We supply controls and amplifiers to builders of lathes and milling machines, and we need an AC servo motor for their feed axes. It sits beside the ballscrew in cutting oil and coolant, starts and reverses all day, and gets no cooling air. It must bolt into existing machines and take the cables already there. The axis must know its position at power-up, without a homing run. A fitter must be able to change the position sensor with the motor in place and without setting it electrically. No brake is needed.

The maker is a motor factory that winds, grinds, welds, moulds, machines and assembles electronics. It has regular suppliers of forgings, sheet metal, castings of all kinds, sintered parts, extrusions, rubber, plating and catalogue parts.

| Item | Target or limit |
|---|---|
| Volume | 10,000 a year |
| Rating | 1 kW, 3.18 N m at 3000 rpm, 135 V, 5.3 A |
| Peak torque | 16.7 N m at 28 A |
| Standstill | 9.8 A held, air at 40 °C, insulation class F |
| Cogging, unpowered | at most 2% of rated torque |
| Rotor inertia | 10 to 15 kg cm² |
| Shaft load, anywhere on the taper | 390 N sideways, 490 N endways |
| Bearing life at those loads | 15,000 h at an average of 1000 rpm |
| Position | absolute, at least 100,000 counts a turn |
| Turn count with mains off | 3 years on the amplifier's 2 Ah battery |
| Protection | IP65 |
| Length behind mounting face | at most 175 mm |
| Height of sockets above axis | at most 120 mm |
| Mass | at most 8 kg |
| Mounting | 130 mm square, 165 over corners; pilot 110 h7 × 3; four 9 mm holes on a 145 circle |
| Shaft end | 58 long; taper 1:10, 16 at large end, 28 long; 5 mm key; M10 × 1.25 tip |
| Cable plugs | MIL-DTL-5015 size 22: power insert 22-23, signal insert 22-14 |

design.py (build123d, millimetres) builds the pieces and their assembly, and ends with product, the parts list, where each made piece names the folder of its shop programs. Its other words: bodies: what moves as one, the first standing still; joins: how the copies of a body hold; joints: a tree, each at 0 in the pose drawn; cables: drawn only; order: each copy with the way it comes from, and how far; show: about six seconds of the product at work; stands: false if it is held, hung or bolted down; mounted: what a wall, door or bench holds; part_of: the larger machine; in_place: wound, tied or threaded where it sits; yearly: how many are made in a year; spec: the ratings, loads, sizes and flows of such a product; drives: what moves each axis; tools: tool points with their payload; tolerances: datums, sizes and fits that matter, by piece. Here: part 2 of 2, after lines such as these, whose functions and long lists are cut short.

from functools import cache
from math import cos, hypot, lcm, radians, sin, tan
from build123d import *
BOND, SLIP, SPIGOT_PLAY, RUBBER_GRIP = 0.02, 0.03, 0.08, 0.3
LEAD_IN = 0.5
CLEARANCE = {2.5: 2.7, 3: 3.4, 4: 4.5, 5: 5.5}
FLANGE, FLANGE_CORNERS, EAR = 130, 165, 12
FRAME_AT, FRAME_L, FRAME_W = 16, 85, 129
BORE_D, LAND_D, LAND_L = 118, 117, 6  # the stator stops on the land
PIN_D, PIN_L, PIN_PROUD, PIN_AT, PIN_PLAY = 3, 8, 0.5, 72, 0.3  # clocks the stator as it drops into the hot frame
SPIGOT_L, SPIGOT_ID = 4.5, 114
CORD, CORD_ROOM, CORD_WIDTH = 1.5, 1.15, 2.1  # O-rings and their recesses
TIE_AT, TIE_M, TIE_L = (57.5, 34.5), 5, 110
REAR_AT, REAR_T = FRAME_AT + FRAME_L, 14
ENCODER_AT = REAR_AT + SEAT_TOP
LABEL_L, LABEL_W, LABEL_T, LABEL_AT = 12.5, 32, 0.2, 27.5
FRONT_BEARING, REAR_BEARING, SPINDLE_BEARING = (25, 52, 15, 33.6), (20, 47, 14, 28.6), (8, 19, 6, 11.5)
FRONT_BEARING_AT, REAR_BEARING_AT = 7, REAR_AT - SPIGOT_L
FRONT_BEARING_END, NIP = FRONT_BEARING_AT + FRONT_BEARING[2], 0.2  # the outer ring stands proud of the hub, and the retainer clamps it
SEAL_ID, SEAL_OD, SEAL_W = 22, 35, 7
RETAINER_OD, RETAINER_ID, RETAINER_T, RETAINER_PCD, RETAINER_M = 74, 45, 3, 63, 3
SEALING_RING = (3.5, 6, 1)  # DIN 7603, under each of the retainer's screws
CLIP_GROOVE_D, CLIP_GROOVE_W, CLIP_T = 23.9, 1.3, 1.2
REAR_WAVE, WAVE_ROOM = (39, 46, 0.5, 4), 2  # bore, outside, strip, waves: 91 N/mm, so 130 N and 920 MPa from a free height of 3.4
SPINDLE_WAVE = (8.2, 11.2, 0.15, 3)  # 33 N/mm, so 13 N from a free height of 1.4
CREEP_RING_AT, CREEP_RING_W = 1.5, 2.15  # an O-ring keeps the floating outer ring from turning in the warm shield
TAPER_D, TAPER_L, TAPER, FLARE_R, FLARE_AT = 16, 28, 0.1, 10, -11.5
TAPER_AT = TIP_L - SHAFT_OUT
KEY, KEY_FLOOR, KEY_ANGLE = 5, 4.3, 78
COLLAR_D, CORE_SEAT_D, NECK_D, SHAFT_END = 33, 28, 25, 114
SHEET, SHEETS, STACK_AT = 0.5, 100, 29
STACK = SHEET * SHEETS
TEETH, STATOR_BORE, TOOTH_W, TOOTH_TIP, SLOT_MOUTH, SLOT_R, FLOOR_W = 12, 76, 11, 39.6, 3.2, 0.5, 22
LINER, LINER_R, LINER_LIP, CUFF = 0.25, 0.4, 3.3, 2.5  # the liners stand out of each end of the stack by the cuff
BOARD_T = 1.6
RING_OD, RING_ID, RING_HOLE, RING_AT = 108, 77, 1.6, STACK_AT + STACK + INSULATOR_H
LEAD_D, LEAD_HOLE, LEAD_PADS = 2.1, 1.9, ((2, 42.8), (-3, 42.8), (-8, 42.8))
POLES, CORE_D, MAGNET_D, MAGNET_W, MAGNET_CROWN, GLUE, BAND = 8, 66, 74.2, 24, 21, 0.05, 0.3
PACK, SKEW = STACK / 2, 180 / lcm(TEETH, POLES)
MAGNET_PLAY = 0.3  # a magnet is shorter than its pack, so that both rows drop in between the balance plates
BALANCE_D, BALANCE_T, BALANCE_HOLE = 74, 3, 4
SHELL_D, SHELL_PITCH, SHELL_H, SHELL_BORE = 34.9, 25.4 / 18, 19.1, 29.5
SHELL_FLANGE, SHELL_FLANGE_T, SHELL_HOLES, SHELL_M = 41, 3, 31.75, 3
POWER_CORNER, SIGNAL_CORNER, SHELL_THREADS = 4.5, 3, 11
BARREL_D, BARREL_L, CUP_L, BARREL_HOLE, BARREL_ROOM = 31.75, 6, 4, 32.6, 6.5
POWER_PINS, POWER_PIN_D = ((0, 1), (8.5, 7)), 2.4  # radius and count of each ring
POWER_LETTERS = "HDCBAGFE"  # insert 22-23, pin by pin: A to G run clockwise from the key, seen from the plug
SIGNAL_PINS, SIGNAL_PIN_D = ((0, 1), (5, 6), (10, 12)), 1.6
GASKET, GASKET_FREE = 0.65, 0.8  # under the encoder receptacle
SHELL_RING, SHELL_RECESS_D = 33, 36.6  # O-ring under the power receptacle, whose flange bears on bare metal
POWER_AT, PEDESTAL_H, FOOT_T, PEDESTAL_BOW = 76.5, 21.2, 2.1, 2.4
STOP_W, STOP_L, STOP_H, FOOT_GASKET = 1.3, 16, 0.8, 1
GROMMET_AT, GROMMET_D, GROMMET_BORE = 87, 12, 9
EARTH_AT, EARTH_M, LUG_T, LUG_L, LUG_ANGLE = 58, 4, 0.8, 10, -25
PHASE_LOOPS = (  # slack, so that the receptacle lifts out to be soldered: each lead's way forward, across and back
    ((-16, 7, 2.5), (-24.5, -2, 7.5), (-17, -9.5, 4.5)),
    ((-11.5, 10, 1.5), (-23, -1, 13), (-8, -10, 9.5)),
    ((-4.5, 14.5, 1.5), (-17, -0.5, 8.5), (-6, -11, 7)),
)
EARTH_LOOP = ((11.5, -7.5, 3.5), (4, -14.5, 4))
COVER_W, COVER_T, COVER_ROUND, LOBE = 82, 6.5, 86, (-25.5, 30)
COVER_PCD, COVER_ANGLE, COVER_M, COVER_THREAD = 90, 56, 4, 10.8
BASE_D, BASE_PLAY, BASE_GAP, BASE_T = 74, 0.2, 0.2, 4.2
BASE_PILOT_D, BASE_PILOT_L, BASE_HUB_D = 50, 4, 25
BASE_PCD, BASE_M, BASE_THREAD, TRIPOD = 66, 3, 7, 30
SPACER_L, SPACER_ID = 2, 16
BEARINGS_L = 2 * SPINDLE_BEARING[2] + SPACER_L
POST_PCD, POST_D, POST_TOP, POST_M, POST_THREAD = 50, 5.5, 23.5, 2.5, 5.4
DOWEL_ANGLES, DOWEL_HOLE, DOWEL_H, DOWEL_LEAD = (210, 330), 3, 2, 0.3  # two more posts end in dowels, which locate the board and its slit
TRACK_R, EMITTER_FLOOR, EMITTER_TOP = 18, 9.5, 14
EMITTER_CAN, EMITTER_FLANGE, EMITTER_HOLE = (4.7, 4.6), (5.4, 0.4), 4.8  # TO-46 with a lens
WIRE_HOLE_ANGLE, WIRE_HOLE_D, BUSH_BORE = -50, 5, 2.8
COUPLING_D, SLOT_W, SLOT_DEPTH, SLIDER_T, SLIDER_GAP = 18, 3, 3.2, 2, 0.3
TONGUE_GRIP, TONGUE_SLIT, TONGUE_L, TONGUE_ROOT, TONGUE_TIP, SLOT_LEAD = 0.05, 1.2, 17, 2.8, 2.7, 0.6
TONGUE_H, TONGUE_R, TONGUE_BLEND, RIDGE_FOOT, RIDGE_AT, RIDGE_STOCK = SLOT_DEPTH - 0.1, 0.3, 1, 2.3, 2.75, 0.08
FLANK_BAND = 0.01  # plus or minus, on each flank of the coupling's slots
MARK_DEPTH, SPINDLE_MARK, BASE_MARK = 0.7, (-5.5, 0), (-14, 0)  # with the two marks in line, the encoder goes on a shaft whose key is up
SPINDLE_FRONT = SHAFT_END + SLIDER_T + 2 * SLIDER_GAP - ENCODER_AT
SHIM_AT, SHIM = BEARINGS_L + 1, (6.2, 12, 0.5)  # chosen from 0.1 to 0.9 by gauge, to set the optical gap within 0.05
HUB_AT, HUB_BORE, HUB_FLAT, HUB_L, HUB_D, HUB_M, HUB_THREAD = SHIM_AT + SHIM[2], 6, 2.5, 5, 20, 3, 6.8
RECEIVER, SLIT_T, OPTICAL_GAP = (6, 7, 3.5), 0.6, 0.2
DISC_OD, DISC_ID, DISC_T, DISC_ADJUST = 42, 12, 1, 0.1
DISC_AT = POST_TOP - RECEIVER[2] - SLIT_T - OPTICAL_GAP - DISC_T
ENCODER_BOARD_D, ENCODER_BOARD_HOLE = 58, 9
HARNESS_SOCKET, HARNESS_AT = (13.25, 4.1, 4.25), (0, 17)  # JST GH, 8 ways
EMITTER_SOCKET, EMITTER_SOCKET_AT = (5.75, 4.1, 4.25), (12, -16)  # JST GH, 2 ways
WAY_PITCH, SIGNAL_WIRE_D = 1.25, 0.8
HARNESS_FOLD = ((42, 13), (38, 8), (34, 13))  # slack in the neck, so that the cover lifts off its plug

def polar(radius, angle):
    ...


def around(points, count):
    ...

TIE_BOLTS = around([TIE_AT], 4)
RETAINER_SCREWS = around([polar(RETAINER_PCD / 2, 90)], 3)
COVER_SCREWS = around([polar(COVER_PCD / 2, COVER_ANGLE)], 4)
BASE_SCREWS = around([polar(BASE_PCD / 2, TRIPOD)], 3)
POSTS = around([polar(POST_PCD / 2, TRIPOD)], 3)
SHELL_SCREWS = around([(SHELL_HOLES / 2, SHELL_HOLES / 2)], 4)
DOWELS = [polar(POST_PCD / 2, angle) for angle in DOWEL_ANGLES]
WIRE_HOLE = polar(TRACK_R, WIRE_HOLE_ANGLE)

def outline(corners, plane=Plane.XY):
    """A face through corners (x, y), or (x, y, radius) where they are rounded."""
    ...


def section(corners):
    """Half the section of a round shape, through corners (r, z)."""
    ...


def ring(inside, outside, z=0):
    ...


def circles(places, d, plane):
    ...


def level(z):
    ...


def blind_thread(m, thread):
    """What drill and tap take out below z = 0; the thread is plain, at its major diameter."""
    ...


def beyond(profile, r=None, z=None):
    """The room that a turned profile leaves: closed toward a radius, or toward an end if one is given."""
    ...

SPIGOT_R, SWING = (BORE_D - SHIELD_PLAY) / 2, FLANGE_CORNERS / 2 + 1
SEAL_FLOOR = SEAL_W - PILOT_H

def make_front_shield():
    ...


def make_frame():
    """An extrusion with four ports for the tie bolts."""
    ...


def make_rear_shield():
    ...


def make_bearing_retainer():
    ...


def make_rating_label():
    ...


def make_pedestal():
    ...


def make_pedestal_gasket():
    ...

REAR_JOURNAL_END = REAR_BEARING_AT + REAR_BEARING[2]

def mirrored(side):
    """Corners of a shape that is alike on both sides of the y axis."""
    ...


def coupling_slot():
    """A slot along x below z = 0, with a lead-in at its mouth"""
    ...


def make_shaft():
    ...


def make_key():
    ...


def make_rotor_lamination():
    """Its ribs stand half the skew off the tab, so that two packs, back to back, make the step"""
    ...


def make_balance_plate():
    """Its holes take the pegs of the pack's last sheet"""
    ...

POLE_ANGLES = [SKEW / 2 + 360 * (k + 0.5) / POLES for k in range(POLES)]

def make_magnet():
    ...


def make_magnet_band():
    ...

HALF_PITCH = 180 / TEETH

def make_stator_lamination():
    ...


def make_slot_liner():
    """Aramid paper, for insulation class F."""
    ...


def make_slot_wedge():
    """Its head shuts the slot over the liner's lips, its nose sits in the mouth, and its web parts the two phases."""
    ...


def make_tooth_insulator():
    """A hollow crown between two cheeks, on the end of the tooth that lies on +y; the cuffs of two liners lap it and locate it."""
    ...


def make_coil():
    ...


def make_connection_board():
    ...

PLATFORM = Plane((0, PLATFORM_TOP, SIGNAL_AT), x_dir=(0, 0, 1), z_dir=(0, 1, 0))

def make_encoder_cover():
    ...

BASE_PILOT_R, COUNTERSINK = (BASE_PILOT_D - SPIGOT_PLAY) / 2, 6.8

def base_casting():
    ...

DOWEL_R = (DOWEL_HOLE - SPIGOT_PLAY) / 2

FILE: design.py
BASE_PILOT = [(BASE_PILOT_R - 2 * LEAD_IN, -BASE_PILOT_L - LEAD_IN), (BASE_PILOT_R, LEAD_IN - BASE_PILOT_L), (BASE_PILOT_R, BASE_GAP), (BASE_D, BASE_GAP)]
BASE_BORE_R = (SPINDLE_BEARING[1] + SLIP) / 2
BASE_BORE = [(BASE_BORE_R + 2 * LEAD_IN, -LEAD_IN), (BASE_BORE_R, LEAD_IN), (BASE_BORE_R, BEARINGS_L)]


def mark():
    """What the point of a spot drill takes out above z = 0."""
    with BuildPart() as spot:
        revolve(section([(0, 0), (MARK_DEPTH, 0), (0, MARK_DEPTH)]))
    return spot.part


def make_encoder_base():
    with BuildPart() as base:
        add(base_casting())
        revolve(beyond(BASE_PILOT, z=-2 * BASE_PILOT_L), mode=Mode.SUBTRACT)
        revolve(beyond(BASE_BORE, r=0), mode=Mode.SUBTRACT)
        split(bisect_by=level(POST_TOP), keep=Keep.BOTTOM)
        extrude(circles(DOWELS, 2 * DOWEL_R, level(POST_TOP)), DOWEL_H)
        chamfer(base.edges().group_by(Axis.Z)[-1], DOWEL_LEAD)
        with Locations(BASE_MARK):
            add(mark(), mode=Mode.SUBTRACT)
        with Locations((TRACK_R, 0)):
            Hole(EMITTER_HOLE / 2)
        with Locations(*[Pos(x, y, BASE_GAP) * Rot(180, 0, 0) for x, y in BASE_SCREWS]):
            CounterSinkHole(CLEARANCE[BASE_M] / 2, COUNTERSINK / 2, BASE_T, 90)
        with Locations(level(POST_TOP)), Locations(*POSTS):
            add(blind_thread(POST_M, POST_THREAD), mode=Mode.SUBTRACT)
    return base.part


SPINDLE_END, SPINDLE_SPIGOT_R = HUB_AT + HUB_L - 0.6, (HUB_BORE - BOND) / 2
SPINDLE_R, SPINDLE_FLAT, FLAT_AT = (SPINDLE_BEARING[0] - BOND) / 2, HUB_FLAT - BOND / 2, SHIM_AT + 0.1
SPINDLE = [
    (SPINDLE_SPIGOT_R - 0.3, SPINDLE_END), (SPINDLE_SPIGOT_R, SPINDLE_END - 0.3), (SPINDLE_SPIGOT_R, SHIM_AT),
    (SPINDLE_R - 0.1, SHIM_AT), (SPINDLE_R, SHIM_AT - 0.3), (SPINDLE_R, 0),
    (5.5, 0), (5.5, -0.7), (COUPLING_D / 2 - 0.3, -0.7), (COUPLING_D / 2, -1), (COUPLING_D / 2, SPINDLE_FRONT),
]


def make_encoder_spindle():
    """The flat on its spigot lies along the slot, and clocks the disc's hub"""
    with BuildPart() as spindle:
        revolve(beyond(SPINDLE, r=0))
        with Locations(Pos(0, 0, SPINDLE_FRONT) * Rot(180, 0, 90)):
            add(coupling_slot(), mode=Mode.SUBTRACT)
        with Locations((*SPINDLE_MARK, SPINDLE_FRONT)):
            add(mark(), mode=Mode.SUBTRACT)
        with Locations((SPINDLE_FLAT, 0, FLAT_AT)):
            Box(HUB_BORE, HUB_BORE, 2 * HUB_L, align=(Align.MIN, Align.CENTER, Align.MIN), mode=Mode.SUBTRACT)
        with Locations((0, 0, SPINDLE_END)):
            add(blind_thread(HUB_M, HUB_THREAD), mode=Mode.SUBTRACT)
    return spindle.part


HUB_PILOT_R, HUB_FACE, HUB_MOUTH = DISC_ID / 2 - DISC_ADJUST, DISC_AT - HUB_AT, HUB_BORE / 2 + 0.3
HUB = [(HUB_PILOT_R - 0.3, HUB_L), (HUB_PILOT_R, HUB_L - 0.3), (HUB_PILOT_R, HUB_FACE), (HUB_D / 2, HUB_FACE), (HUB_D / 2, HUB_FACE - 1.4), (5.6, HUB_FACE - 1.4), (5.6, 0)]


def make_disc_hub():
    with BuildPart() as hub:
        revolve(section([*HUB, (HUB_MOUTH, 0), (0, HUB_MOUTH), (0, HUB_L)]))
        with BuildSketch():
            Circle(HUB_BORE / 2)
            with Locations((HUB_FLAT, 0)):
                Rectangle(HUB_BORE, HUB_BORE, align=(Align.MIN, Align.CENTER), mode=Mode.SUBTRACT)
        extrude(amount=HUB_L, mode=Mode.SUBTRACT)
    return hub.part


SPACER_OD = SPINDLE_BEARING[1] - 0.1


def make_bearing_spacer():
    with BuildPart() as spacer:
        extrude(ring(SPACER_ID, SPACER_OD), SPACER_L)
    return spacer.part


TONGUE_CREST = (SLOT_W + TONGUE_GRIP) / 2
TONGUE_PLANES = (Plane.YZ.rotated((180, 0, 0)), Plane.XZ.shift_origin((0, 0, SLIDER_T)))


def slider_moulding():
    """Two crossed tongues, one for the shaft's slot and one for the spindle's. Each is two leaves with a ridge near the tip"""
    root, slit, foot = TONGUE_ROOT / 2, TONGUE_SLIT / 2, TONGUE_ROOT / 2 + TONGUE_BLEND + TONGUE_R
    leaf = [
        (foot, -TONGUE_R), (foot, 0), (root, 0, TONGUE_BLEND), (root, RIDGE_FOOT), (TONGUE_CREST + RIDGE_STOCK, RIDGE_AT),
        (TONGUE_TIP / 2, TONGUE_H), (slit, TONGUE_H), (slit, 0, TONGUE_R),
    ]
    with BuildPart() as moulding:
        extrude(circles([(0, 0)], COUPLING_D, level(0)), SLIDER_T)
        for across in TONGUE_PLANES:
            extrude(outline(mirrored(leaf), across), TONGUE_L / 2, both=True)
    return moulding.part


def make_coupling_slider():
    """The ridges are milled to lands, within 0.02 across each tongue, so that every leaf presses on its slot and leaves no backlash"""
    with BuildPart() as slider:
        add(slider_moulding())
        for across in TONGUE_PLANES:
            with BuildSketch(across):
                with Locations((0, RIDGE_AT)), GridLocations(2 * TONGUE_CREST + 1, 0, 2, 1):
                    Rectangle(1, TONGUE_H - RIDGE_FOOT)
            extrude(amount=COUPLING_D / 2, both=True, mode=Mode.SUBTRACT)
    return slider.part


def make_encoder_board():
    with BuildPart() as board:
        extrude(ring(ENCODER_BOARD_HOLE, ENCODER_BOARD_D), BOARD_T)
        with Locations(*POSTS):
            Hole(CLEARANCE[POST_M] / 2)
        with Locations(*DOWELS):
            Hole(DOWEL_HOLE / 2)
    return board.part


# ---------------------------------------------------------------- bought parts


def make_washer(inside, outside, thickness):
    with BuildPart() as washer:
        extrude(ring(inside, outside), thickness)
    return washer.part


def make_box(length, width, height):
    with BuildPart() as box:
        Box(length, width, height, align=(Align.CENTER, Align.CENTER, Align.MIN))
    return box.part


def shank(m, length):
    return [(m / 2, -length + 0.12 * m), (0.38 * m, -length), (0, -length)]


def make_socket_screw(m, length, head, height, key, crown=0.1):
    with BuildPart() as screw:
        edge = crown * height
        revolve(section([(0, height), (head / 2 - edge, height), (head / 2, height - edge), (head / 2, 0), (m / 2, 0), *shank(m, length)]))
        with BuildSketch(level(height)):
            RegularPolygon(key / 2, 6, major_radius=False)
        extrude(amount=-0.55 * height, mode=Mode.SUBTRACT)
    return screw.part


def make_countersunk_screw(m, length, head, key):
    with BuildPart() as screw:
        revolve(section([(0, 0), (head / 2, 0), (m / 2, (m - head) / 2), *shank(m, length)]))
        with BuildSketch():
            RegularPolygon(key / 2, 6, major_radius=False)
        extrude(amount=-0.44 * m, mode=Mode.SUBTRACT)
    return screw.part


def make_pan_screw(m, length, head, height):
    with BuildPart() as screw:
        revolve(section([(0, height), (head / 2, height, 0.55 * height), (head / 2, 0), (m / 2, 0), *shank(m, length)]))
        with BuildSketch(level(height)):
            Rectangle(0.55 * head, 0.2 * m)
            Rectangle(0.2 * m, 0.55 * head)
        extrude(amount=-0.55 * height, mode=Mode.SUBTRACT)
    return screw.part


def ball_track(bore, outside, width, play=0):
    """The ring that a bearing's balls sweep."""
    with BuildSketch(Plane.XZ) as balls:
        with Locations(((bore + outside) / 4, width / 2)):
            Circle(0.13 * (outside - bore) + play)
    return balls.sketch


def make_inner_ring(bore, outside, width, shoulder):
    with BuildPart() as inner:
        extrude(ring(bore, shoulder), width)
        revolve(ball_track(bore, outside, width, play=0.03), mode=Mode.SUBTRACT)
    return inner.part


def make_outer_ring(bore, outside, width, shoulder):
    """With its balls, cage and seals."""
    with BuildPart() as outer:
        extrude(ring(shoulder + 0.6, outside), width)
        revolve(ball_track(bore, outside, width))
        chamfer(outer.edges().filter_by(GeomType.CIRCLE).group_by(SortBy.RADIUS)[-1], 0.3)
    return outer.part


def make_o_ring(bore):
    with BuildPart() as seal:
        Torus((bore + CORD) / 2, CORD / 2)
    return seal.part


def make_oil_seal():
    """z = 0 is its closed back; the lip faces the driven machine's oil."""
    a, b = SEAL_ID / 2, (SEAL_OD + RUBBER_GRIP) / 2
    with BuildPart() as seal:
        revolve(section([
            (a + 0.8, 0), (b, 0), (b, SEAL_W - 0.6), (b - 0.4, SEAL_W), (b - 1.6, SEAL_W), (b - 1.6, 1.6),
            (a + 2.2, 1.6), (a + 2.2, SEAL_W - 1), (a + 0.8, SEAL_W - 1), (a - 0.2, SEAL_W - 2.2), (a + 0.8, 2),
        ]))
    return seal.part


def make_circlip():
    with BuildPart() as clip:
        with BuildSketch():
            with Locations((0, -0.6)):
                Circle(CLIP_GROOVE_D / 2 + 2.4)
            with Locations((0, CLIP_GROOVE_D / 2 + 1.8)), GridLocations(6, 0, 2, 1):
                Circle(2.3)
                Circle(1, mode=Mode.SUBTRACT)
            Circle(CLIP_GROOVE_D / 2, mode=Mode.SUBTRACT)
            Rectangle(1.6, COLLAR_D, align=(Align.CENTER, Align.MIN), mode=Mode.SUBTRACT)
        extrude(amount=CLIP_T)
    return clip.part


def make_wave_washer(inside, outside, thickness, waves, room):
    """Drawn 0.1 into each of the faces that it presses apart; its free height is in its name."""
    swing, sections = room - thickness + 0.2, []
    for angle in [30 * k / waves for k in range(12 * waves + 1)]:
        z = swing * (1 - cos(radians(waves * angle))) / 2 - 0.1
        corners = [(inside / 2, z), (outside / 2, z), (outside / 2, z + thickness), (inside / 2, z + thickness)]
        sections.append(outline(corners, Plane.XZ.rotated((0, 0, angle * 359 / 360))))
    with BuildPart() as washer:
        loft(sections)
    return washer.part


def pin_places(rings):
    return [place for radius, count in rings for place in around([(radius, 0)], count)]


def make_receptacle(rings, pin, corner):
    """Shell and insert; z = 0 is the underside of the flange."""
    top, crest, root = SHELL_FLANGE_T + SHELL_H, SHELL_D / 2, SHELL_D / 2 - 0.75
    thread = [(r, top - 2 - SHELL_PITCH * (k + part)) for k in range(SHELL_THREADS) for r, part in ((root, 0), (crest, 0.42), (crest, 0.58))]
    with BuildPart() as shell:
        with BuildSketch():
            RectangleRounded(SHELL_FLANGE, SHELL_FLANGE, corner)
        extrude(amount=SHELL_FLANGE_T)
        revolve(section([
            (0, SHELL_FLANGE_T + 4), (SHELL_BORE / 2, SHELL_FLANGE_T + 4), (SHELL_BORE / 2, top), (root - 0.7, top), (root - 0.4, top - 1.5),
            *thread, (root, top - 2 - SHELL_THREADS * SHELL_PITCH), (root, 0), (BARREL_D / 2, 0), (BARREL_D / 2, -BARREL_L), (0, -BARREL_L),
        ]))
        with Locations((-SHELL_BORE / 2, 0, SHELL_FLANGE_T + 4)):
            Box(2.4, 2, SHELL_H - 6, align=(Align.CENTER, Align.CENTER, Align.MIN))
        with Locations(*SHELL_SCREWS):
            Hole(1.6)
        extrude(circles(pin_places(rings), pin, level(SHELL_FLANGE_T + 4)), 12)
        extrude(circles(pin_places(rings), pin + 0.8, level(-BARREL_L)), -CUP_L)
    return shell.part


def make_receptacle_gasket():
    with BuildPart() as gasket:
        with BuildSketch():
            RectangleRounded(SHELL_FLANGE, SHELL_FLANGE, SIGNAL_CORNER)
            Circle(BARREL_HOLE / 2, mode=Mode.SUBTRACT)
            with Locations(*SHELL_SCREWS):
                Circle(CLEARANCE[SHELL_M] / 2, mode=Mode.SUBTRACT)
        extrude(amount=GASKET_FREE)
    return gasket.part


def make_grommet(bore, hole, length, rim):
    a, b, edge = bore / 2, (hole + RUBBER_GRIP) / 2, 0.4 * rim
    with BuildPart() as grommet:
        revolve(section([(a, rim, edge), (b + rim, rim, edge), (b + rim, 0), (b, 0), (b, -length, edge), (a, -length, edge)]))
    return grommet.part


def make_spring_pin():
    """Coiled, and drawn as a tube; z = 0 is its outer end."""
    a, b = PIN_D / 2 - 0.55, PIN_D / 2 + 0.02
    with BuildPart() as pin:
        revolve(section([(a, 0), (b - 0.2, 0), (b, -0.4), (b, 0.4 - PIN_L), (b - 0.2, -PIN_L), (a, -PIN_L)]))
    return pin.part


def make_earth_lug():
    with BuildPart() as lug:
        with BuildSketch():
            Circle(4)
            Rectangle(LUG_L, 3, align=(Align.MIN, Align.CENTER))
            Circle(2.15, mode=Mode.SUBTRACT)
        extrude(amount=LUG_T)
        with BuildSketch(Plane.YZ.offset(LUG_L)):
            with Locations((0, 2)):
                Circle(1.9)
        extrude(amount=-4.5)
    return lug.part


def make_emitter():
    """A point source at the focus of a glass lens; z = 0 is the underside of its flange."""
    (can, top), (flange, shoulder) = EMITTER_CAN, EMITTER_FLANGE
    with BuildPart() as led:
        revolve(section([(0, 0), (flange / 2, 0), (flange / 2, shoulder), (can / 2, shoulder), (can / 2, top), (0, top)]))
        with Locations((0, 0, top - 0.6)):
            Sphere(can / 2 - 0.15)
        with BuildSketch():
            with GridLocations(2.5, 0, 2, 1):
                Rectangle(0.5, 0.5)
        extrude(amount=-4)
    return led.part


def make_socket(length, width, height):
    """A keyed board socket that opens toward +y."""
    with BuildPart() as socket:
        Box(length, width, height, align=(Align.CENTER, Align.CENTER, Align.MIN))
        with Locations((0, 1, 0.6)):
            Box(length - 2, width, height - 1.2, align=(Align.CENTER, Align.CENTER, Align.MIN), mode=Mode.SUBTRACT)
    return socket.part


def make_plug(length, width, height):
    with BuildPart() as plug:
        with Locations((0, 1 - width / 2, 0.6)):
            Box(length - 2, width + 1.5, height - 1.2, align=(Align.CENTER, Align.MIN, Align.MIN))
    return plug.part


# ---------------------------------------------------------------- where everything stands

MOTOR = Pos(0, 0, FLANGE / 2) * Location(Plane.YZ)
ROTOR = MOTOR * Rot(0, 0, KEY_ANGLE)
STATOR = MOTOR * Pos(0, 0, STACK_AT)
ENCODER = MOTOR * Pos(0, 0, ENCODER_AT)
SPINDLE_PLACE = ROTOR * Pos(0, 0, ENCODER_AT)
TOP = Pos(0, 0, (FLANGE + FRAME_W) / 2)
PEDESTAL = TOP * Pos(POWER_AT, 0, STOP_H)
POWER = PEDESTAL * Pos(0, 0, PEDESTAL_H)
SIGNAL = ENCODER * Location(PLATFORM) * Pos(0, 0, GASKET)
BOARD = ENCODER * Pos(0, 0, POST_TOP)
HARNESS = BOARD * Pos(*HARNESS_AT, BOARD_T)
EMITTER_PLUG = BOARD * Pos(*EMITTER_SOCKET_AT, BOARD_T) * Rot(0, 0, 180)
EARTH = TOP * Pos(EARTH_AT, 0, 0) * Rot(0, 0, LUG_ANGLE)
FLIP, SQUEEZED = Rot(0, 180, 0), Pos(0, 0, -(GASKET + GASKET_FREE) / 2)
TOOTH_ANGLES = [360 * k / TEETH for k in range(TEETH)]
PACKS = [ROTOR * Pos(0, 0, STACK_AT + PACK) * way for way in (FLIP, Pos())]
EMITTER_AT = EMITTER_FLOOR - EMITTER_FLANGE[1]
SPINDLE_BEARINGS = (0, SPINDLE_BEARING[2] + SPACER_L)

if __name__ == "__main__":
    stator_lamination, rotor_lamination = make_stator_lamination(), make_rotor_lamination()
    liner, wedge, insulator, coil = make_slot_liner(), make_slot_wedge(), make_tooth_insulator(), make_coil()
    magnet, band, balance_plate = make_magnet(), make_magnet_band(), make_balance_plate()
    tie_bolt, tie_washer = make_socket_screw(TIE_M, TIE_L, 8.5, 5, 4), make_washer(5.1, 9.2, 1.2)
    retainer_screw, cover_screw = make_socket_screw(RETAINER_M, 25, 5.7, 1.65, 2, 0.7), make_socket_screw(COVER_M, 16, 7, 4, 3)
    pedestal_screw, toothed_washer = make_socket_screw(SHELL_M, 30, 5.5, 3, 2.5), make_washer(3.2, 6, 0.5)
    shell_screw, shell_washer = make_pan_screw(SHELL_M, 10, 5.6, 2.4), make_washer(3.1, 5.6, 1)
    base_screw, board_screw = make_countersunk_screw(BASE_M, 10, 6.72, 2), make_pan_screw(POST_M, 6, 5, 2.1)
    spindle_inner, spindle_outer = make_inner_ring(*SPINDLE_BEARING), make_outer_ring(*SPINDLE_BEARING)
    sealing_ring, shield_ring = make_washer(*SEALING_RING), make_o_ring(BORE_D - 0.35)
    assembly = Compound(children=[
        MOTOR * make_front_shield(),  # Front shield-1
        MOTOR * Pos(0, 0, FRAME_AT) * make_frame(),  # Frame-1
        MOTOR * Pos(0, 0, REAR_AT) * make_rear_shield(),  # Rear shield-1
        *[MOTOR * Pos(0, 0, z) * shield_ring for z in (FRAME_AT + CORD_WIDTH / 2, REAR_AT - CORD_WIDTH / 2)],  # Shield O-ring
        *[MOTOR * Pos(x, y, REAR_AT + REAR_T) * tie_washer for x, y in TIE_BOLTS],  # Tie bolt washer
        *[MOTOR * Pos(x, y, REAR_AT + REAR_T + 1.2) * tie_bolt for x, y in TIE_BOLTS],  # Tie bolt
        TOP * Pos(LABEL_AT, 0, 0) * make_rating_label(),  # Rating label-1
        MOTOR * Pos(0, 0, SEAL_FLOOR) * FLIP * make_oil_seal(),  # Oil seal-1
        MOTOR * Pos(0, 0, FRONT_BEARING_AT) * make_outer_ring(*FRONT_BEARING),  # Front bearing outer ring-1
        MOTOR * Pos(0, 0, FRONT_BEARING_END) * make_bearing_retainer(),  # Bearing retainer-1
        *[MOTOR * Pos(x, y, 0) * sealing_ring for x, y in RETAINER_SCREWS],  # Sealing ring
        *[MOTOR * Pos(x, y, 0) * FLIP * retainer_screw for x, y in RETAINER_SCREWS],  # Retainer screw
        MOTOR * Pos(0, 0, REAR_BEARING_AT) * make_outer_ring(*REAR_BEARING),  # Rear bearing outer ring-1
        MOTOR * Pos(0, 0, REAR_JOURNAL_END) * make_wave_washer(*REAR_WAVE, WAVE_ROOM),  # Rear wave washer-1
        MOTOR * Pos(0, 0, REAR_AT + CREEP_RING_AT + CREEP_RING_W / 2) * make_o_ring(REAR_BEARING[1] - 0.35),  # Bearing O-ring-1
        *[STATOR * Pos(0, 0, k * SHEET) * stator_lamination for k in range(SHEETS)],  # Stator lamination
        *[STATOR * Pos(0, 0, -CUFF) * Rot(0, 0, angle + HALF_PITCH) * liner for angle in TOOTH_ANGLES],  # Slot liner
        *[STATOR * Pos(0, 0, -CUFF) * Rot(0, 0, angle + HALF_PITCH) * wedge for angle in TOOTH_ANGLES],  # Slot wedge
        *[STATOR * Rot(0, 0, angle) * end * insulator for end in (FLIP, Pos(0, 0, STACK)) for angle in TOOTH_ANGLES],  # Tooth insulator
        *[STATOR * Rot(0, 0, angle) * coil for angle in TOOTH_ANGLES],  # Coil
        MOTOR * Pos(0, 0, RING_AT) * make_connection_board(),  # Connection board-1
        ROTOR * make_shaft(),  # Shaft-1
        ROTOR * Pos(0, KEY_FLOOR, TAPER_AT) * make_key(),  # Key-1
        ROTOR * Pos(0, 0, FRONT_BEARING_AT - CLIP_T) * make_circlip(),  # Circlip-1
        ROTOR * Pos(0, 0, FRONT_BEARING_AT) * make_inner_ring(*FRONT_BEARING),  # Front bearing inner ring-1
        ROTOR * Pos(0, 0, REAR_BEARING_AT) * make_inner_ring(*REAR_BEARING),  # Rear bearing inner ring-1
        *[ROTOR * Pos(0, 0, z) * FLIP * balance_plate for z in (STACK_AT, STACK_AT + STACK + BALANCE_T)],  # Balance plate
        *[pack * Pos(0, 0, k * SHEET) * rotor_lamination for pack in PACKS for k in range(SHEETS // 2)],  # Rotor lamination
        *[pack * Pos(0, 0, MAGNET_PLAY / 2) * Rot(0, 0, angle) * magnet for pack in PACKS for angle in POLE_ANGLES],  # Magnet
        *[pack * band for pack in PACKS],  # Magnet band
        TOP * Pos(GROMMET_AT, 0, 0) * make_grommet(GROMMET_BORE, GROMMET_D, 6, 1.5),  # Grommet-1
        TOP * Pos(PIN_AT, 0, PIN_PROUD) * make_spring_pin(),  # Stator pin-1
        EARTH * make_earth_lug(),  # Earth lug-1
        EARTH * Pos(0, 0, LUG_T) * make_washer(4.3, 8, 0.5),  # Earth washer-1
        EARTH * Pos(0, 0, LUG_T + 0.5) * make_pan_screw(EARTH_M, 6, 8, 3.1),  # Earth screw-1
        PEDESTAL * Pos(0, 0, -(STOP_H + FOOT_GASKET) / 2) * make_pedestal_gasket(),  # Pedestal gasket-1
        PEDESTAL * make_pedestal(),  # Pedestal-1
        POWER * Pos(0, 0, -CORD_ROOM / 2) * make_o_ring(SHELL_RING),  # Receptacle O-ring-1
        POWER * make_receptacle(POWER_PINS, POWER_PIN_D, POWER_CORNER),  # Power receptacle-1
        *[POWER * Pos(x, y, SHELL_FLANGE_T) * toothed_washer for x, y in SHELL_SCREWS],  # Pedestal washer
        *[POWER * Pos(x, y, SHELL_FLANGE_T + 0.5) * pedestal_screw for x, y in SHELL_SCREWS],  # Pedestal screw
        ROTOR * Pos(0, 0, SHAFT_END + SLIDER_GAP) * make_coupling_slider(),  # Coupling slider-1
        ENCODER * make_encoder_base(),  # Encoder base-1
        *[ENCODER * Pos(0, 0, z) * spindle_outer for z in SPINDLE_BEARINGS],  # Spindle bearing outer ring
        *[SPINDLE_PLACE * Pos(0, 0, z) * spindle_inner for z in SPINDLE_BEARINGS],  # Spindle bearing inner ring
        ENCODER * Pos(0, 0, SPINDLE_BEARING[2]) * make_bearing_spacer(),  # Bearing spacer-1
        SPINDLE_PLACE * make_encoder_spindle(),  # Encoder spindle-1
        SPINDLE_PLACE * Pos(0, 0, BEARINGS_L) * make_wave_washer(*SPINDLE_WAVE, SHIM_AT - BEARINGS_L),  # Spindle wave washer-1
        SPINDLE_PLACE * Pos(0, 0, SHIM_AT) * make_washer(*SHIM),  # Gap shim-1
        SPINDLE_PLACE * Pos(0, 0, HUB_AT) * make_disc_hub(),  # Disc hub-1
        SPINDLE_PLACE * Pos(0, 0, DISC_AT) * make_washer(DISC_ID, DISC_OD, DISC_T),  # Code disc-1
        SPINDLE_PLACE * Pos(0, 0, HUB_AT + HUB_L) * make_washer(3.2, 9, 0.8),  # Hub washer-1
        SPINDLE_PLACE * Pos(0, 0, HUB_AT + HUB_L + 0.8) * make_pan_screw(HUB_M, 6, 5.6, 2.4),  # Hub screw-1
        ENCODER * Pos(TRACK_R, 0, EMITTER_AT) * make_emitter(),  # Emitter-1
        ENCODER * Pos(*WIRE_HOLE, 0) * FLIP * make_grommet(BUSH_BORE, WIRE_HOLE_D, BASE_T + 0.5, 0.8),  # Emitter grommet-1
        BOARD * make_encoder_board(),  # Encoder board-1
        BOARD * Pos(TRACK_R, 0, 0) * FLIP * make_box(*RECEIVER),  # Receiver-1
        BOARD * Pos(TRACK_R, 0, -RECEIVER[2]) * FLIP * make_box(*RECEIVER[:2], SLIT_T),  # Fixed slit-1
        HARNESS * make_socket(*HARNESS_SOCKET),  # Harness socket-1
        HARNESS * make_plug(*HARNESS_SOCKET),  # Harness plug-1
        EMITTER_PLUG * make_socket(*EMITTER_SOCKET),  # Emitter socket-1
        EMITTER_PLUG * make_plug(*EMITTER_SOCKET),  # Emitter plug-1
        *[BOARD * Pos(x, y, BOARD_T) * board_screw for x, y in POSTS],  # Board screw
        ENCODER * make_encoder_cover(),  # Encoder cover-1
        *[ENCODER * Pos(x, y, BASE_GAP) * FLIP * base_screw for x, y in BASE_SCREWS],  # Base screw
        ENCODER * Pos(0, 0, CORD_ROOM / 2) * make_o_ring(BASE_D),  # Encoder O-ring-1
        *[ENCODER * Pos(x, y, COVER_T) * cover_screw for x, y in COVER_SCREWS],  # Encoder screw
        SIGNAL * SQUEEZED * make_receptacle_gasket(),  # Receptacle gasket-1
        SIGNAL * make_receptacle(SIGNAL_PINS, SIGNAL_PIN_D, SIGNAL_CORNER),  # Encoder receptacle-1
        *[SIGNAL * Pos(x, y, SHELL_FLANGE_T) * shell_washer for x, y in SHELL_SCREWS],  # Receptacle washer
        *[SIGNAL * Pos(x, y, SHELL_FLANGE_T + 1) * shell_screw for x, y in SHELL_SCREWS],  # Receptacle screw
    ])


def copies(piece, count):
    return [f"{piece}-{k + 1}" for k in range(count)]


def point(place, x, y, z):
    return [round(v, 2) for v in (place * Pos(x, y, z)).position]


def put(names, way, travel, **more):
    return {"put": [names] if isinstance(names, str) else names, "from": way, "travel": travel, **more}


def outward(angle, place=MOTOR):
    return [round(b - a, 4) for a, b in zip(place.position, (place * Pos(*polar(1, angle))).position)]


def made(folder, material, finish, **more):
    return {"folder": folder, "material": material, "finish": finish, **more}


def bought(name, material, finish, **more):
    return {"bought": name, "material": material, "finish": finish, **more}


def via(place, spots, *ways):
    return [(point(place, *spot), way) for spot, way in zip(spots, ways)]


def wire(d, colour, *through):
    return {"d": d, "finish": f"{colour} plastic", "through": [["housing", at, way] for at, way in through]}


FRONT, REAR, NEAR, UP, DOWN = [-1, 0, 0], [1, 0, 0], [0, -1, 0], [0, 0, 1], [0, 0, -1]
STATOR_SHEETS, ROTOR_SHEETS = copies("Stator lamination", SHEETS), copies("Rotor lamination", SHEETS)
COILS, LINERS, WEDGES, INSULATORS = copies("Coil", TEETH), copies("Slot liner", TEETH), copies("Slot wedge", TEETH), copies("Tooth insulator", 2 * TEETH)
FRONT_PACK, REAR_PACK = ROTOR_SHEETS[:SHEETS // 2], ROTOR_SHEETS[SHEETS // 2:]

MAGNETS, BANDS = copies("Magnet", 2 * POLES), copies("Magnet band", 2)
LEAD_BEND = 3 * LEAD_D
POWER_CUPS = {letter: point(POWER, x, y, -BARREL_L - CUP_L) for letter, (x, y) in zip(POWER_LETTERS, pin_places(POWER_PINS))}
SIGNAL_CUPS = sorted((pin for pin in pin_places(SIGNAL_PINS) if pin[0] > 2), key=lambda pin: pin[1])
SIGNAL_COLOURS = ("red", "black", "brown", "green", "yellow", "orange", "white", "blue")
HARNESS_WAYS = [WAY_PITCH * (k - 3.5) for k in range(8)]
PLUG_Y, PLUG_Z = HARNESS_SOCKET[1] / 2 + 2.5, HARNESS_SOCKET[2] / 2

product = {
    "name": "AC servo motor, 1 kW, 130 flange, taper shaft",
    "yearly": 10000,
    "part_of": "feed axis of a machine tool",
    "stands": False,
    "mounted": ["Front shield-1"],
    "pieces": {
        "Front shield": made("front_shield", "aluminium A380", "aluminium"),
        "Frame": made("frame", "aluminium 6063-T6", "#c2b27c aluminium"),
        "Rear shield": made("rear_shield", "aluminium A380", "aluminium"),
        "Bearing retainer": made("bearing_retainer", "steel DC01", "zinc steel"),
        "Rating label": made("rating_label", "PET", "#d6c8a0 plastic"),
        "Pedestal": made("pedestal", "aluminium A380", "#45402f paint"),
        "Pedestal gasket": made("pedestal_gasket", "rubber NBR", "black rubber"),
        "Stator lamination": made("stator_lamination", "electrical steel M400-50A", "steel"),
        "Slot liner": made("slot_liner", "aramid paper", "#efe9d8 plastic", flexible=True),
        "Slot wedge": made("slot_wedge", "PPS-GF40", "#e2d3a4 plastic"),
        "Tooth insulator": made("tooth_insulator", "PPS-GF40", "#e2d3a4 plastic"),
        "Coil": made("coil", "copper", "copper", flexible=True),  # soft wire while it is wound, rigid once varnished
        "Connection board": made("connection_board", "FR4", "green"),
        "Shaft": made("shaft", "steel C45", "steel"),
        "Rotor lamination": made("rotor_lamination", "electrical steel M400-50A", "steel"),
        "Balance plate": made("balance_plate", "brass C260", "brass"),
        "Coupling slider": made("coupling_slider", "PPS-GF40", "#e2d3a4 plastic"),  # its lands are greased
        "Encoder cover": made("encoder_cover", "aluminium A380", "#1c1c1f paint"),
        "Encoder base": made("encoder_base", "aluminium A380", "aluminium"),
        "Encoder spindle": made("encoder_spindle", "stainless steel 303", "stainless steel"),
        "Bearing spacer": made("bearing_spacer", "aluminium 6061-T6", "aluminium"),
        "Disc hub": made("disc_hub", "aluminium 6061-T6", "aluminium"),
        "Encoder board": made("encoder_board", "FR4", "green"),
        "Front bearing inner ring": {"bought": "BEARING 6205"},  # clearance C3, since both rings are tight
        "Front bearing outer ring": {"bought": "BEARING 6205"},
        "Rear bearing inner ring": {"bought": "BEARING 6204"},
        "Rear bearing outer ring": {"bought": "BEARING 6204"},
        "Spindle bearing inner ring": {"bought": "BEARING 698"},
        "Spindle bearing outer ring": {"bought": "BEARING 698"},
        "Oil seal": bought("radial shaft seal DIN 3760 A 22 x 35 x 7 NBR", "rubber NBR", "black rubber", grams=8),
        "Shield O-ring": {"bought": "ORING 117x1.5", "material": "rubber NBR"},  # stretched on its spigot
        "Encoder O-ring": {"bought": "ORING 74x1.5", "material": "rubber NBR"},
        "Bearing O-ring": {"bought": "ORING 46.5x1.5", "material": "rubber NBR"},
        "Receptacle O-ring": {"bought": "ORING 33x1.5", "material": "rubber NBR"},
        "Receptacle gasket": bought("flange gasket for shell size 22, 0.8 NBR", "rubber NBR", "black rubber"),
        "Grommet": bought("lead grommet 12 x 9 NBR", "rubber NBR", "black rubber"),
        "Emitter grommet": bought("lead grommet 5 x 2.8 NBR", "rubber NBR", "black rubber"),
        "Rear wave washer": bought("wave spring washer 39 x 46 x 0.5, 4 waves, free height 3.4, 130 N at 2", "spring steel", "blackened steel", flexible=True),
        "Spindle wave washer": bought("wave spring washer 8.2 x 11.2 x 0.15, 3 waves, free height 1.4, 13 N at 1", "spring steel", "blackened steel", flexible=True),
        "Gap shim": bought("precision shim ring 6.2 x 12 x 0.5, from a set in steps of 0.05", "spring steel", "steel"),
        "Stator pin": bought("coiled spring pin ISO 8750 3 x 8", "spring steel", "blackened steel"),
        "Circlip": bought("circlip DIN 471 25 x 1.2", "spring steel", "blackened steel", flexible=True),
        "Key": bought("parallel key DIN 6885 5 x 5 x 28, one end round", "steel C45", "#55524c steel"),
        "Magnet": bought("NdFeB N38SH crowned magnet 24 x 24.7 x 4.05, crown R21, seat R33.05, nickel plated", "neodymium", "nickel", grams=16),
        "Magnet band": bought("resin-impregnated glass banding tape 0.3, class F", "glass fibre", "#d9cfa6 plastic", grams=3.2),
        "Power receptacle": bought("receptacle MS3102E22-23P, 8 pins, 500 V 23 A", "aluminium", "#1e1d1b paint", grams=48),
        "Encoder receptacle": bought("receptacle MS3102E22-14P, 19 pins, 500 V 13 A", "aluminium", "#1e1d1b paint", grams=46),
        "Earth lug": bought("ring terminal M4 for 1.5 mm2, tinned", "copper", "tin"),
        "Code disc": bought("glass code disc 42 x 12 x 1, 1024 lines and a 10-bit pseudo-random absolute track", "glass", "clear", grams=3.2),
        "Fixed slit": bought("glass reticle 6 x 7 x 0.6, 1024 lines, with windows for the absolute track", "glass", "clear"),
        "Emitter": bought("collimated point-source infrared LED for encoders, TO-46 with glass lens, 850 nm, +-2 deg, 20 mA", "glass", "nickel", grams=0.3),
        "Receiver": bought("photodiode array for absolute optical encoders, sine, cosine and 10-bit serial code, 3.3 V 10 mA", "epoxy", "black plastic", grams=0.3),
        "Harness socket": bought("JST GH socket SM08B-GHS-TB, 50 V 1 A", "PA6", "white plastic"),
        "Harness plug": bought("JST GH plug GHR-08V-S, keyed and latched, 50 V 1 A", "PA6", "white plastic"),
        "Emitter socket": bought("JST GH socket SM02B-GHS-TB, 50 V 1 A", "PA6", "white plastic"),
        "Emitter plug": bought("JST GH plug GHR-02V-S, keyed and latched, 50 V 1 A", "PA6", "white plastic"),
        "Tie bolt": {"bought": f"ISO4762 M{TIE_M}x{TIE_L}", "finish": "blackened steel"},
        "Tie bolt washer": bought("spring lock washer DIN 127 M5", "spring steel", "brass"),
        "Retainer screw": {"bought": "ISO7380 M3x25", "finish": "blackened steel"},
        "Sealing ring": bought("sealing ring DIN 7603 A 3.5 x 6 x 1", "aluminium", "aluminium"),
        "Earth screw": {"bought": "ISO7045 M4x6"},
        "Earth washer": bought("toothed lock washer DIN 6798 M4", "spring steel", "zinc steel"),
        "Pedestal screw": {"bought": "ISO4762 M3x30", "finish": "blackened steel"},
        # Its teeth cut through the paint, so that the four screws earth the power receptacle's shell to the frame
        "Pedestal washer": bought("toothed lock washer DIN 6798 A M3", "spring steel", "zinc steel"),
        "Hub screw": {"bought": "ISO7045 M3x6"},
        "Hub washer": bought("large washer ISO 7093 M3", "mild steel S235", "zinc steel"),
        "Board screw": {"bought": "ISO7045 M2.5x6"},
        "Base screw": {"bought": "ISO10642 M3x10"},
        "Encoder screw": {"bought": "ISO4762 M4x16", "finish": "blackened steel"},
        "Receptacle screw": {"bought": "ISO7045 M3x10", "finish": "brass"},
        "Receptacle washer": bought("spring lock washer DIN 7980 M3", "spring steel", "brass"),
    },
    "bodies": {
        "housing": ["Front shield-1"],
        "rotor": [
            "Shaft-1", "Key-1", "Circlip-1", "Front bearing inner ring-1", "Rear bearing inner ring-1", *copies("Balance plate", 2),
            *ROTOR_SHEETS, *MAGNETS, *BANDS, "Coupling slider-1", "Encoder spindle-1", *copies("Spindle bearing inner ring", 2),
            "Spindle wave washer-1", "Gap shim-1", "Disc hub-1", "Code disc-1", "Hub washer-1", "Hub screw-1",
        ],
    },
    "joins": [
        # Screws that have no lock washer go in with threadlocker, which is not listed
        # The stack leaves the die interlocked, is laser welded along its four grooves, and is shrunk into the frame
        *[[a, b, "weld"] for a, b in zip(STATOR_SHEETS, STATOR_SHEETS[1:])],
        *[[sheet, "Frame-1", "press"] for sheet in STATOR_SHEETS],
        ["Stator pin-1", "Frame-1", "press"],
        # The wound stator is dipped in varnish and baked, which bonds liners, wedges, insulators and coils
        *[[name, STATOR_SHEETS[SHEETS // 2], "glue"] for name in LINERS],
        *[[wedge, liner, "glue"] for wedge, liner in zip(WEDGES, LINERS)],
        *[[name, STATOR_SHEETS[0 if k < TEETH else -1], "glue"] for k, name in enumerate(INSULATORS)],
        *[[COILS[k % TEETH], name, "glue"] for k, name in enumerate(INSULATORS)],
        *[[name, "Connection board-1", "solder"] for name in COILS],
        *[[name, "Shaft-1", "press"] for name in (*ROTOR_SHEETS, *copies("Balance plate", 2), "Key-1", "Front bearing inner ring-1", "Rear bearing inner ring-1")],
        *[[a, b, "press"] for pack in (FRONT_PACK, REAR_PACK) for a, b in zip(pack, pack[1:])],
        *[[name, (FRONT_PACK, REAR_PACK)[k // POLES][SHEETS // 4], "glue"] for k, name in enumerate(MAGNETS)],
        *[[BANDS[k // POLES], name, "glue"] for k, name in enumerate(MAGNETS)],
        ["Front bearing outer ring-1", "Front shield-1", "press"],
        ["Oil seal-1", "Front shield-1", "press"],
        ["Grommet-1", "Frame-1", "press"],
        ["Emitter grommet-1", "Encoder base-1", "press"],
        ["Rating label-1", "Frame-1", "glue"],
        # Retaining compound, which cures under the wave washer's preload and leaves the spindle no play
        *[[name, "Encoder base-1", "glue"] for name in copies("Spindle bearing outer ring", 2)],
        *[[name, "Encoder spindle-1", "glue"] for name in (*copies("Spindle bearing inner ring", 2), "Disc hub-1")],
        ["Code disc-1", "Disc hub-1", "glue"],
        ["Emitter-1", "Encoder base-1", "glue"],
        ["Fixed slit-1", "Receiver-1", "glue"],
        *[[name, "Encoder board-1", "solder"] for name in ("Receiver-1", "Harness socket-1", "Emitter socket-1")],
        # The plugs latch in their sockets; the latches are not drawn
        ["Harness plug-1", "Harness socket-1", "press"],
        ["Emitter plug-1", "Emitter socket-1", "press"],
    ],
    "tolerances": {
        "Frame": {"features": [{"at": [BORE_D / 2, 0, z], "size": "H7"} for z in (SPIGOT_L - 1, FRAME_L / 2)]},
        "Front shield": {"features": [{"at": [SPIGOT_R, 0, FRAME_AT + SPIGOT_L / 2], "size": "js6"}]},
        "Rear shield": {"features": [{"at": [SPIGOT_R, 0, -SPIGOT_L / 2], "size": "js6"}]},
        # The coupling's slots are held within 0.02 across, like its tongues, so the leaves always press
        "Shaft": {"features": [{"at": [0, y, SHAFT_END - SLOT_DEPTH / 2], "place": FLANK_BAND} for y in (SLOT_W / 2, -SLOT_W / 2)]},
        "Encoder spindle": {"features": [{"at": [x, 0, SPINDLE_FRONT + SLOT_DEPTH / 2], "place": FLANK_BAND} for x in (SLOT_W / 2, -SLOT_W / 2)]},
    },
    "joints": [{"name": "shaft", "type": "hinge", "on": "housing", "moves": "rotor", "at": point(MOTOR, 0, 0, 0), "axis": REAR}],
    "drives": [{"joint": "shaft", "by": ["Coil-1", "Magnet-1"], "rated": 3.18, "peak": 16.7, "speed": 18000, "brake": False}],
    "tools": [{"on": "Shaft-1", "at": point(MOTOR, 0, 0, TAPER_AT + TAPER_L / 2), "payload_kg": 39.8}],
    # Power: the amplifier gives 3 x 135 V, 5.3 A rated, 9.8 A at stall and 28 A peak, to pins A, B and C of the power receptacle.
    #   Leads U, V and W (1.5 mm2, ETFE) run to the connection board and its twelve coils; pin D is the earth, to the lug on the frame.
    # Signal: the amplifier gives 5 V, 0.15 A, and 3.6 V from its battery, to the encoder receptacle. An eight-core harness
    #   runs to the encoder board, which makes 3.3 V for receiver, thermistor and controller, and 20 mA for the emitter's pair:
    #   red from its anode, the lead nearer the axis, to way 1 of its plug, and black from its cathode to way 2.
    #   On the battery the line driver is dead, and the head is lit for 30 us, 25 times a second: 50 uA, or four years from 2 Ah.
    # There is no brake or fan. Fuses and stop circuit are in the amplifier, which cuts the drive and shorts the phases.
    "cables": [
        *[wire(LEAD_D, colour, (POWER_CUPS[pin], DOWN), *via(PEDESTAL, loop, FRONT, NEAR, REAR),
               (point(MOTOR, side * 2.4, FRAME_W / 2 - 2.5, GROMMET_AT), DOWN),
               (point(MOTOR, side * 2.4, pad[1] + 2 * LEAD_BEND, RING_AT + BOARD_T), REAR),
               (point(MOTOR, (side * 2.4 + pad[0]) / 2, pad[1] + LEAD_BEND, RING_AT + BOARD_T + LEAD_BEND), DOWN),
               (point(MOTOR, *pad, RING_AT + BOARD_T), FRONT))
          for colour, pin, side, loop, pad in zip(("red", "white", "black"), "ABC", (1, 0, -1), PHASE_LOOPS, LEAD_PADS)],
        wire(LEAD_D, "green", (POWER_CUPS["D"], DOWN), *via(PEDESTAL, EARTH_LOOP, NEAR, FRONT), (point(EARTH, LUG_L, 0, 2), outward(180, EARTH))),
        *[wire(SIGNAL_WIRE_D, colour, (point(SIGNAL, *cup, -BARREL_L - CUP_L), DOWN),
               *via(ENCODER, [(way, *spot) for spot in HARNESS_FOLD], FRONT, DOWN, REAR),
               (point(HARNESS, way, PLUG_Y + 6, PLUG_Z), DOWN), (point(HARNESS, way, PLUG_Y, PLUG_Z), DOWN))
          for colour, cup, way in zip(SIGNAL_COLOURS, SIGNAL_CUPS, HARNESS_WAYS)],
        *[wire(SIGNAL_WIRE_D, colour, (point(ENCODER, TRACK_R + side * 1.25, 0, EMITTER_AT - 4), FRONT),
               (point(ENCODER, *polar(TRACK_R - 1 + side * 0.6, WIRE_HOLE_ANGLE / 2), -3), outward(WIRE_HOLE_ANGLE / 2 - 90)),
               (point(ENCODER, WIRE_HOLE[0] + side * 0.6, WIRE_HOLE[1], 0), REAR),
               (point(ENCODER, WIRE_HOLE[0] + side * 0.6, WIRE_HOLE[1], BASE_T + 1), REAR),
               (point(ENCODER, EMITTER_SOCKET_AT[0] + side * 0.6, -30.5, POST_TOP - 2), REAR),
               (point(EMITTER_PLUG, -side * WAY_PITCH / 2, PLUG_Y, PLUG_Z), UP))
          for colour, side in (("red", -1), ("black", 1))],
    ],
    "order": [
        # The die interlocks each rotor pack, which then goes on the shaft in one stroke
        {"group": "front pack", "steps": [{"put": FRONT_PACK[:1]}, *[put(name, FRONT, 5) for name in FRONT_PACK[1:]]]},
        {"group": "rear pack", "steps": [{"put": REAR_PACK[:1]}, *[put(name, REAR, 5) for name in REAR_PACK[1:]]]},
        {"group": "rotor", "steps": [
            {"put": ["Shaft-1"]},
            *[put(name, REAR, 100) for name in ("Balance plate-1", "@front pack", "@rear pack", "Balance plate-2")],
            *[put(name, outward(POLE_ANGLES[k % POLES], PACKS[k // POLES]), 20) for k, name in enumerate(MAGNETS)],
            *[{"put": [name], "in_place": "wound"} for name in BANDS],
            put(["Rear bearing inner ring-1", "Rear bearing outer ring-1"], REAR, 30),
            put("Bearing retainer-1", FRONT, 90),
            put(["Front bearing inner ring-1", "Front bearing outer ring-1"], FRONT, 90),
            put("Circlip-1", FRONT, 70),
        ]},
        {"group": "stator", "steps": [
            {"put": STATOR_SHEETS[:1]},
            *[put(name, REAR, 5) for name in STATOR_SHEETS[1:]],
            put(LINERS, REAR, 60),
            put(INSULATORS[:TEETH], FRONT, 20),
            put(INSULATORS[TEETH:], REAR, 20),
            {"put": COILS, "in_place": "wound"},  # by a needle through the slots' mouths
            put(WEDGES, REAR, 70),
            # The three leads are soldered into the board's rear face, and stand out behind while the frame is shrunk on
            put("Connection board-1", REAR, 10),
        ]},
        {"group": "wound frame", "steps": [
            {"put": ["Frame-1"]},
            put("Stator pin-1", UP, 15),
            put("@stator", REAR, 100),
            # From the open rear end the leads go over the board's rim, 5 from the bore, and out through the grommet
            put("Grommet-1", UP, 15),
            *[put(name, UP, 15) for name in ("Earth lug-1", "Earth washer-1", "Earth screw-1")],
        ]},
        {"group": "encoder board", "steps": [
            {"put": ["Encoder board-1"]},
            put(["Harness socket-1", "Emitter socket-1"], REAR, 10),
            put("Receiver-1", FRONT, 10),
            put("Fixed slit-1", FRONT, 10),  # set true to the board's two dowel holes
        ]},
        {"group": "encoder", "steps": [
            {"put": ["Encoder base-1"]},
            put(["Spindle bearing inner ring-2", "Spindle bearing outer ring-2"], FRONT, 25),
            put("Bearing spacer-1", FRONT, 20),
            put(["Spindle bearing inner ring-1", "Spindle bearing outer ring-1"], FRONT, 20),
            put("Encoder spindle-1", FRONT, 30),
            put("Emitter grommet-1", FRONT, 15),
            put("Emitter-1", FRONT, 25),
            *[put(name, REAR, 20) for name in ("Spindle wave washer-1", "Gap shim-1", "Disc hub-1", "Hub washer-1", "Hub screw-1")],
            # The spindle turns in its own bearings under a microscope: the disc's track is centred within 0.005 (1 arc minute),
            # its zero is set to the coupling's slot, and so to the magnets, and then light cures its glue
            put("Code disc-1", REAR, 20),
            put("@encoder board", REAR, 20),
            put(copies("Board screw", 3), REAR, 15),
            put("Emitter plug-1", DOWN, 15),
            put("Harness plug-1", UP, 15),
            put("Encoder cover-1", REAR, 45),
            put(copies("Base screw", 3), FRONT, 20),
            put("Encoder O-ring-1", FRONT, 15),
            *[put(names, UP, 25) for names in ("Receptacle gasket-1", "Encoder receptacle-1", copies("Receptacle washer", 4), copies("Receptacle screw", 4))],
        ]},
        {"group": "rear shield", "steps": [{"put": ["Rear shield-1"]}, put("Bearing O-ring-1", FRONT, 15)]},
        {"put": ["Front shield-1"]},
        put("Shield O-ring-1", REAR, 15),
        put("@rotor", REAR, 90),  # into the shield at 100 C
        put(copies("Sealing ring", 3), FRONT, 10),
        put(copies("Retainer screw", 3), FRONT, 35),
        put("Oil seal-1", FRONT, 70),
        put("Key-1", outward(90, ROTOR), 15),
        put("@wound frame", REAR, 110),
        *[put(name, REAR, 30) for name in ("Shield O-ring-2", "Rear wave washer-1", "@rear shield")],
        put(copies("Tie bolt washer", 4), REAR, 15),
        put(copies("Tie bolt", 4), REAR, 120),
        *[put(names, UP, 35) for names in (
            "Pedestal gasket-1", "Pedestal-1", "Receptacle O-ring-1", "Power receptacle-1", copies("Pedestal washer", 4), copies("Pedestal screw", 4),
        )],
        put("Coupling slider-1", REAR, 20),
        put("@encoder", REAR, 20),
        put(copies("Encoder screw", 4), REAR, 40),
        put("Rating label-1", UP, 10),
    ],
    "show": [
        {"move": {"shaft": 1080}, "seconds": 2},
        {"move": {"shaft": 1170}, "seconds": 0.7},
        {"move": {"shaft": 1260}, "seconds": 0.7},
        {"move": {"shaft": 0}, "seconds": 2.6},
    ],
    "spec": {
        "grams": 7000,
        "size": [216, 130, 174],
        "volts": 135,
        "watts": 1000,
        "ip": 65,
        "mates": [["Front shield-1", "PCD 145"], ["Shaft-1", "M10x1.25"]],
        "loads": [
            {"on": "Shaft-1", "newtons": 390, "way": DOWN, "at": point(MOTOR, 0, 0, TAPER_AT)},
            {"on": "Shaft-1", "newtons": 490, "way": REAR, "at": point(MOTOR, 0, 0, TAPER_AT)},
            {"joint": "shaft", "newton_metres": 16.7},
        ],
    },
}
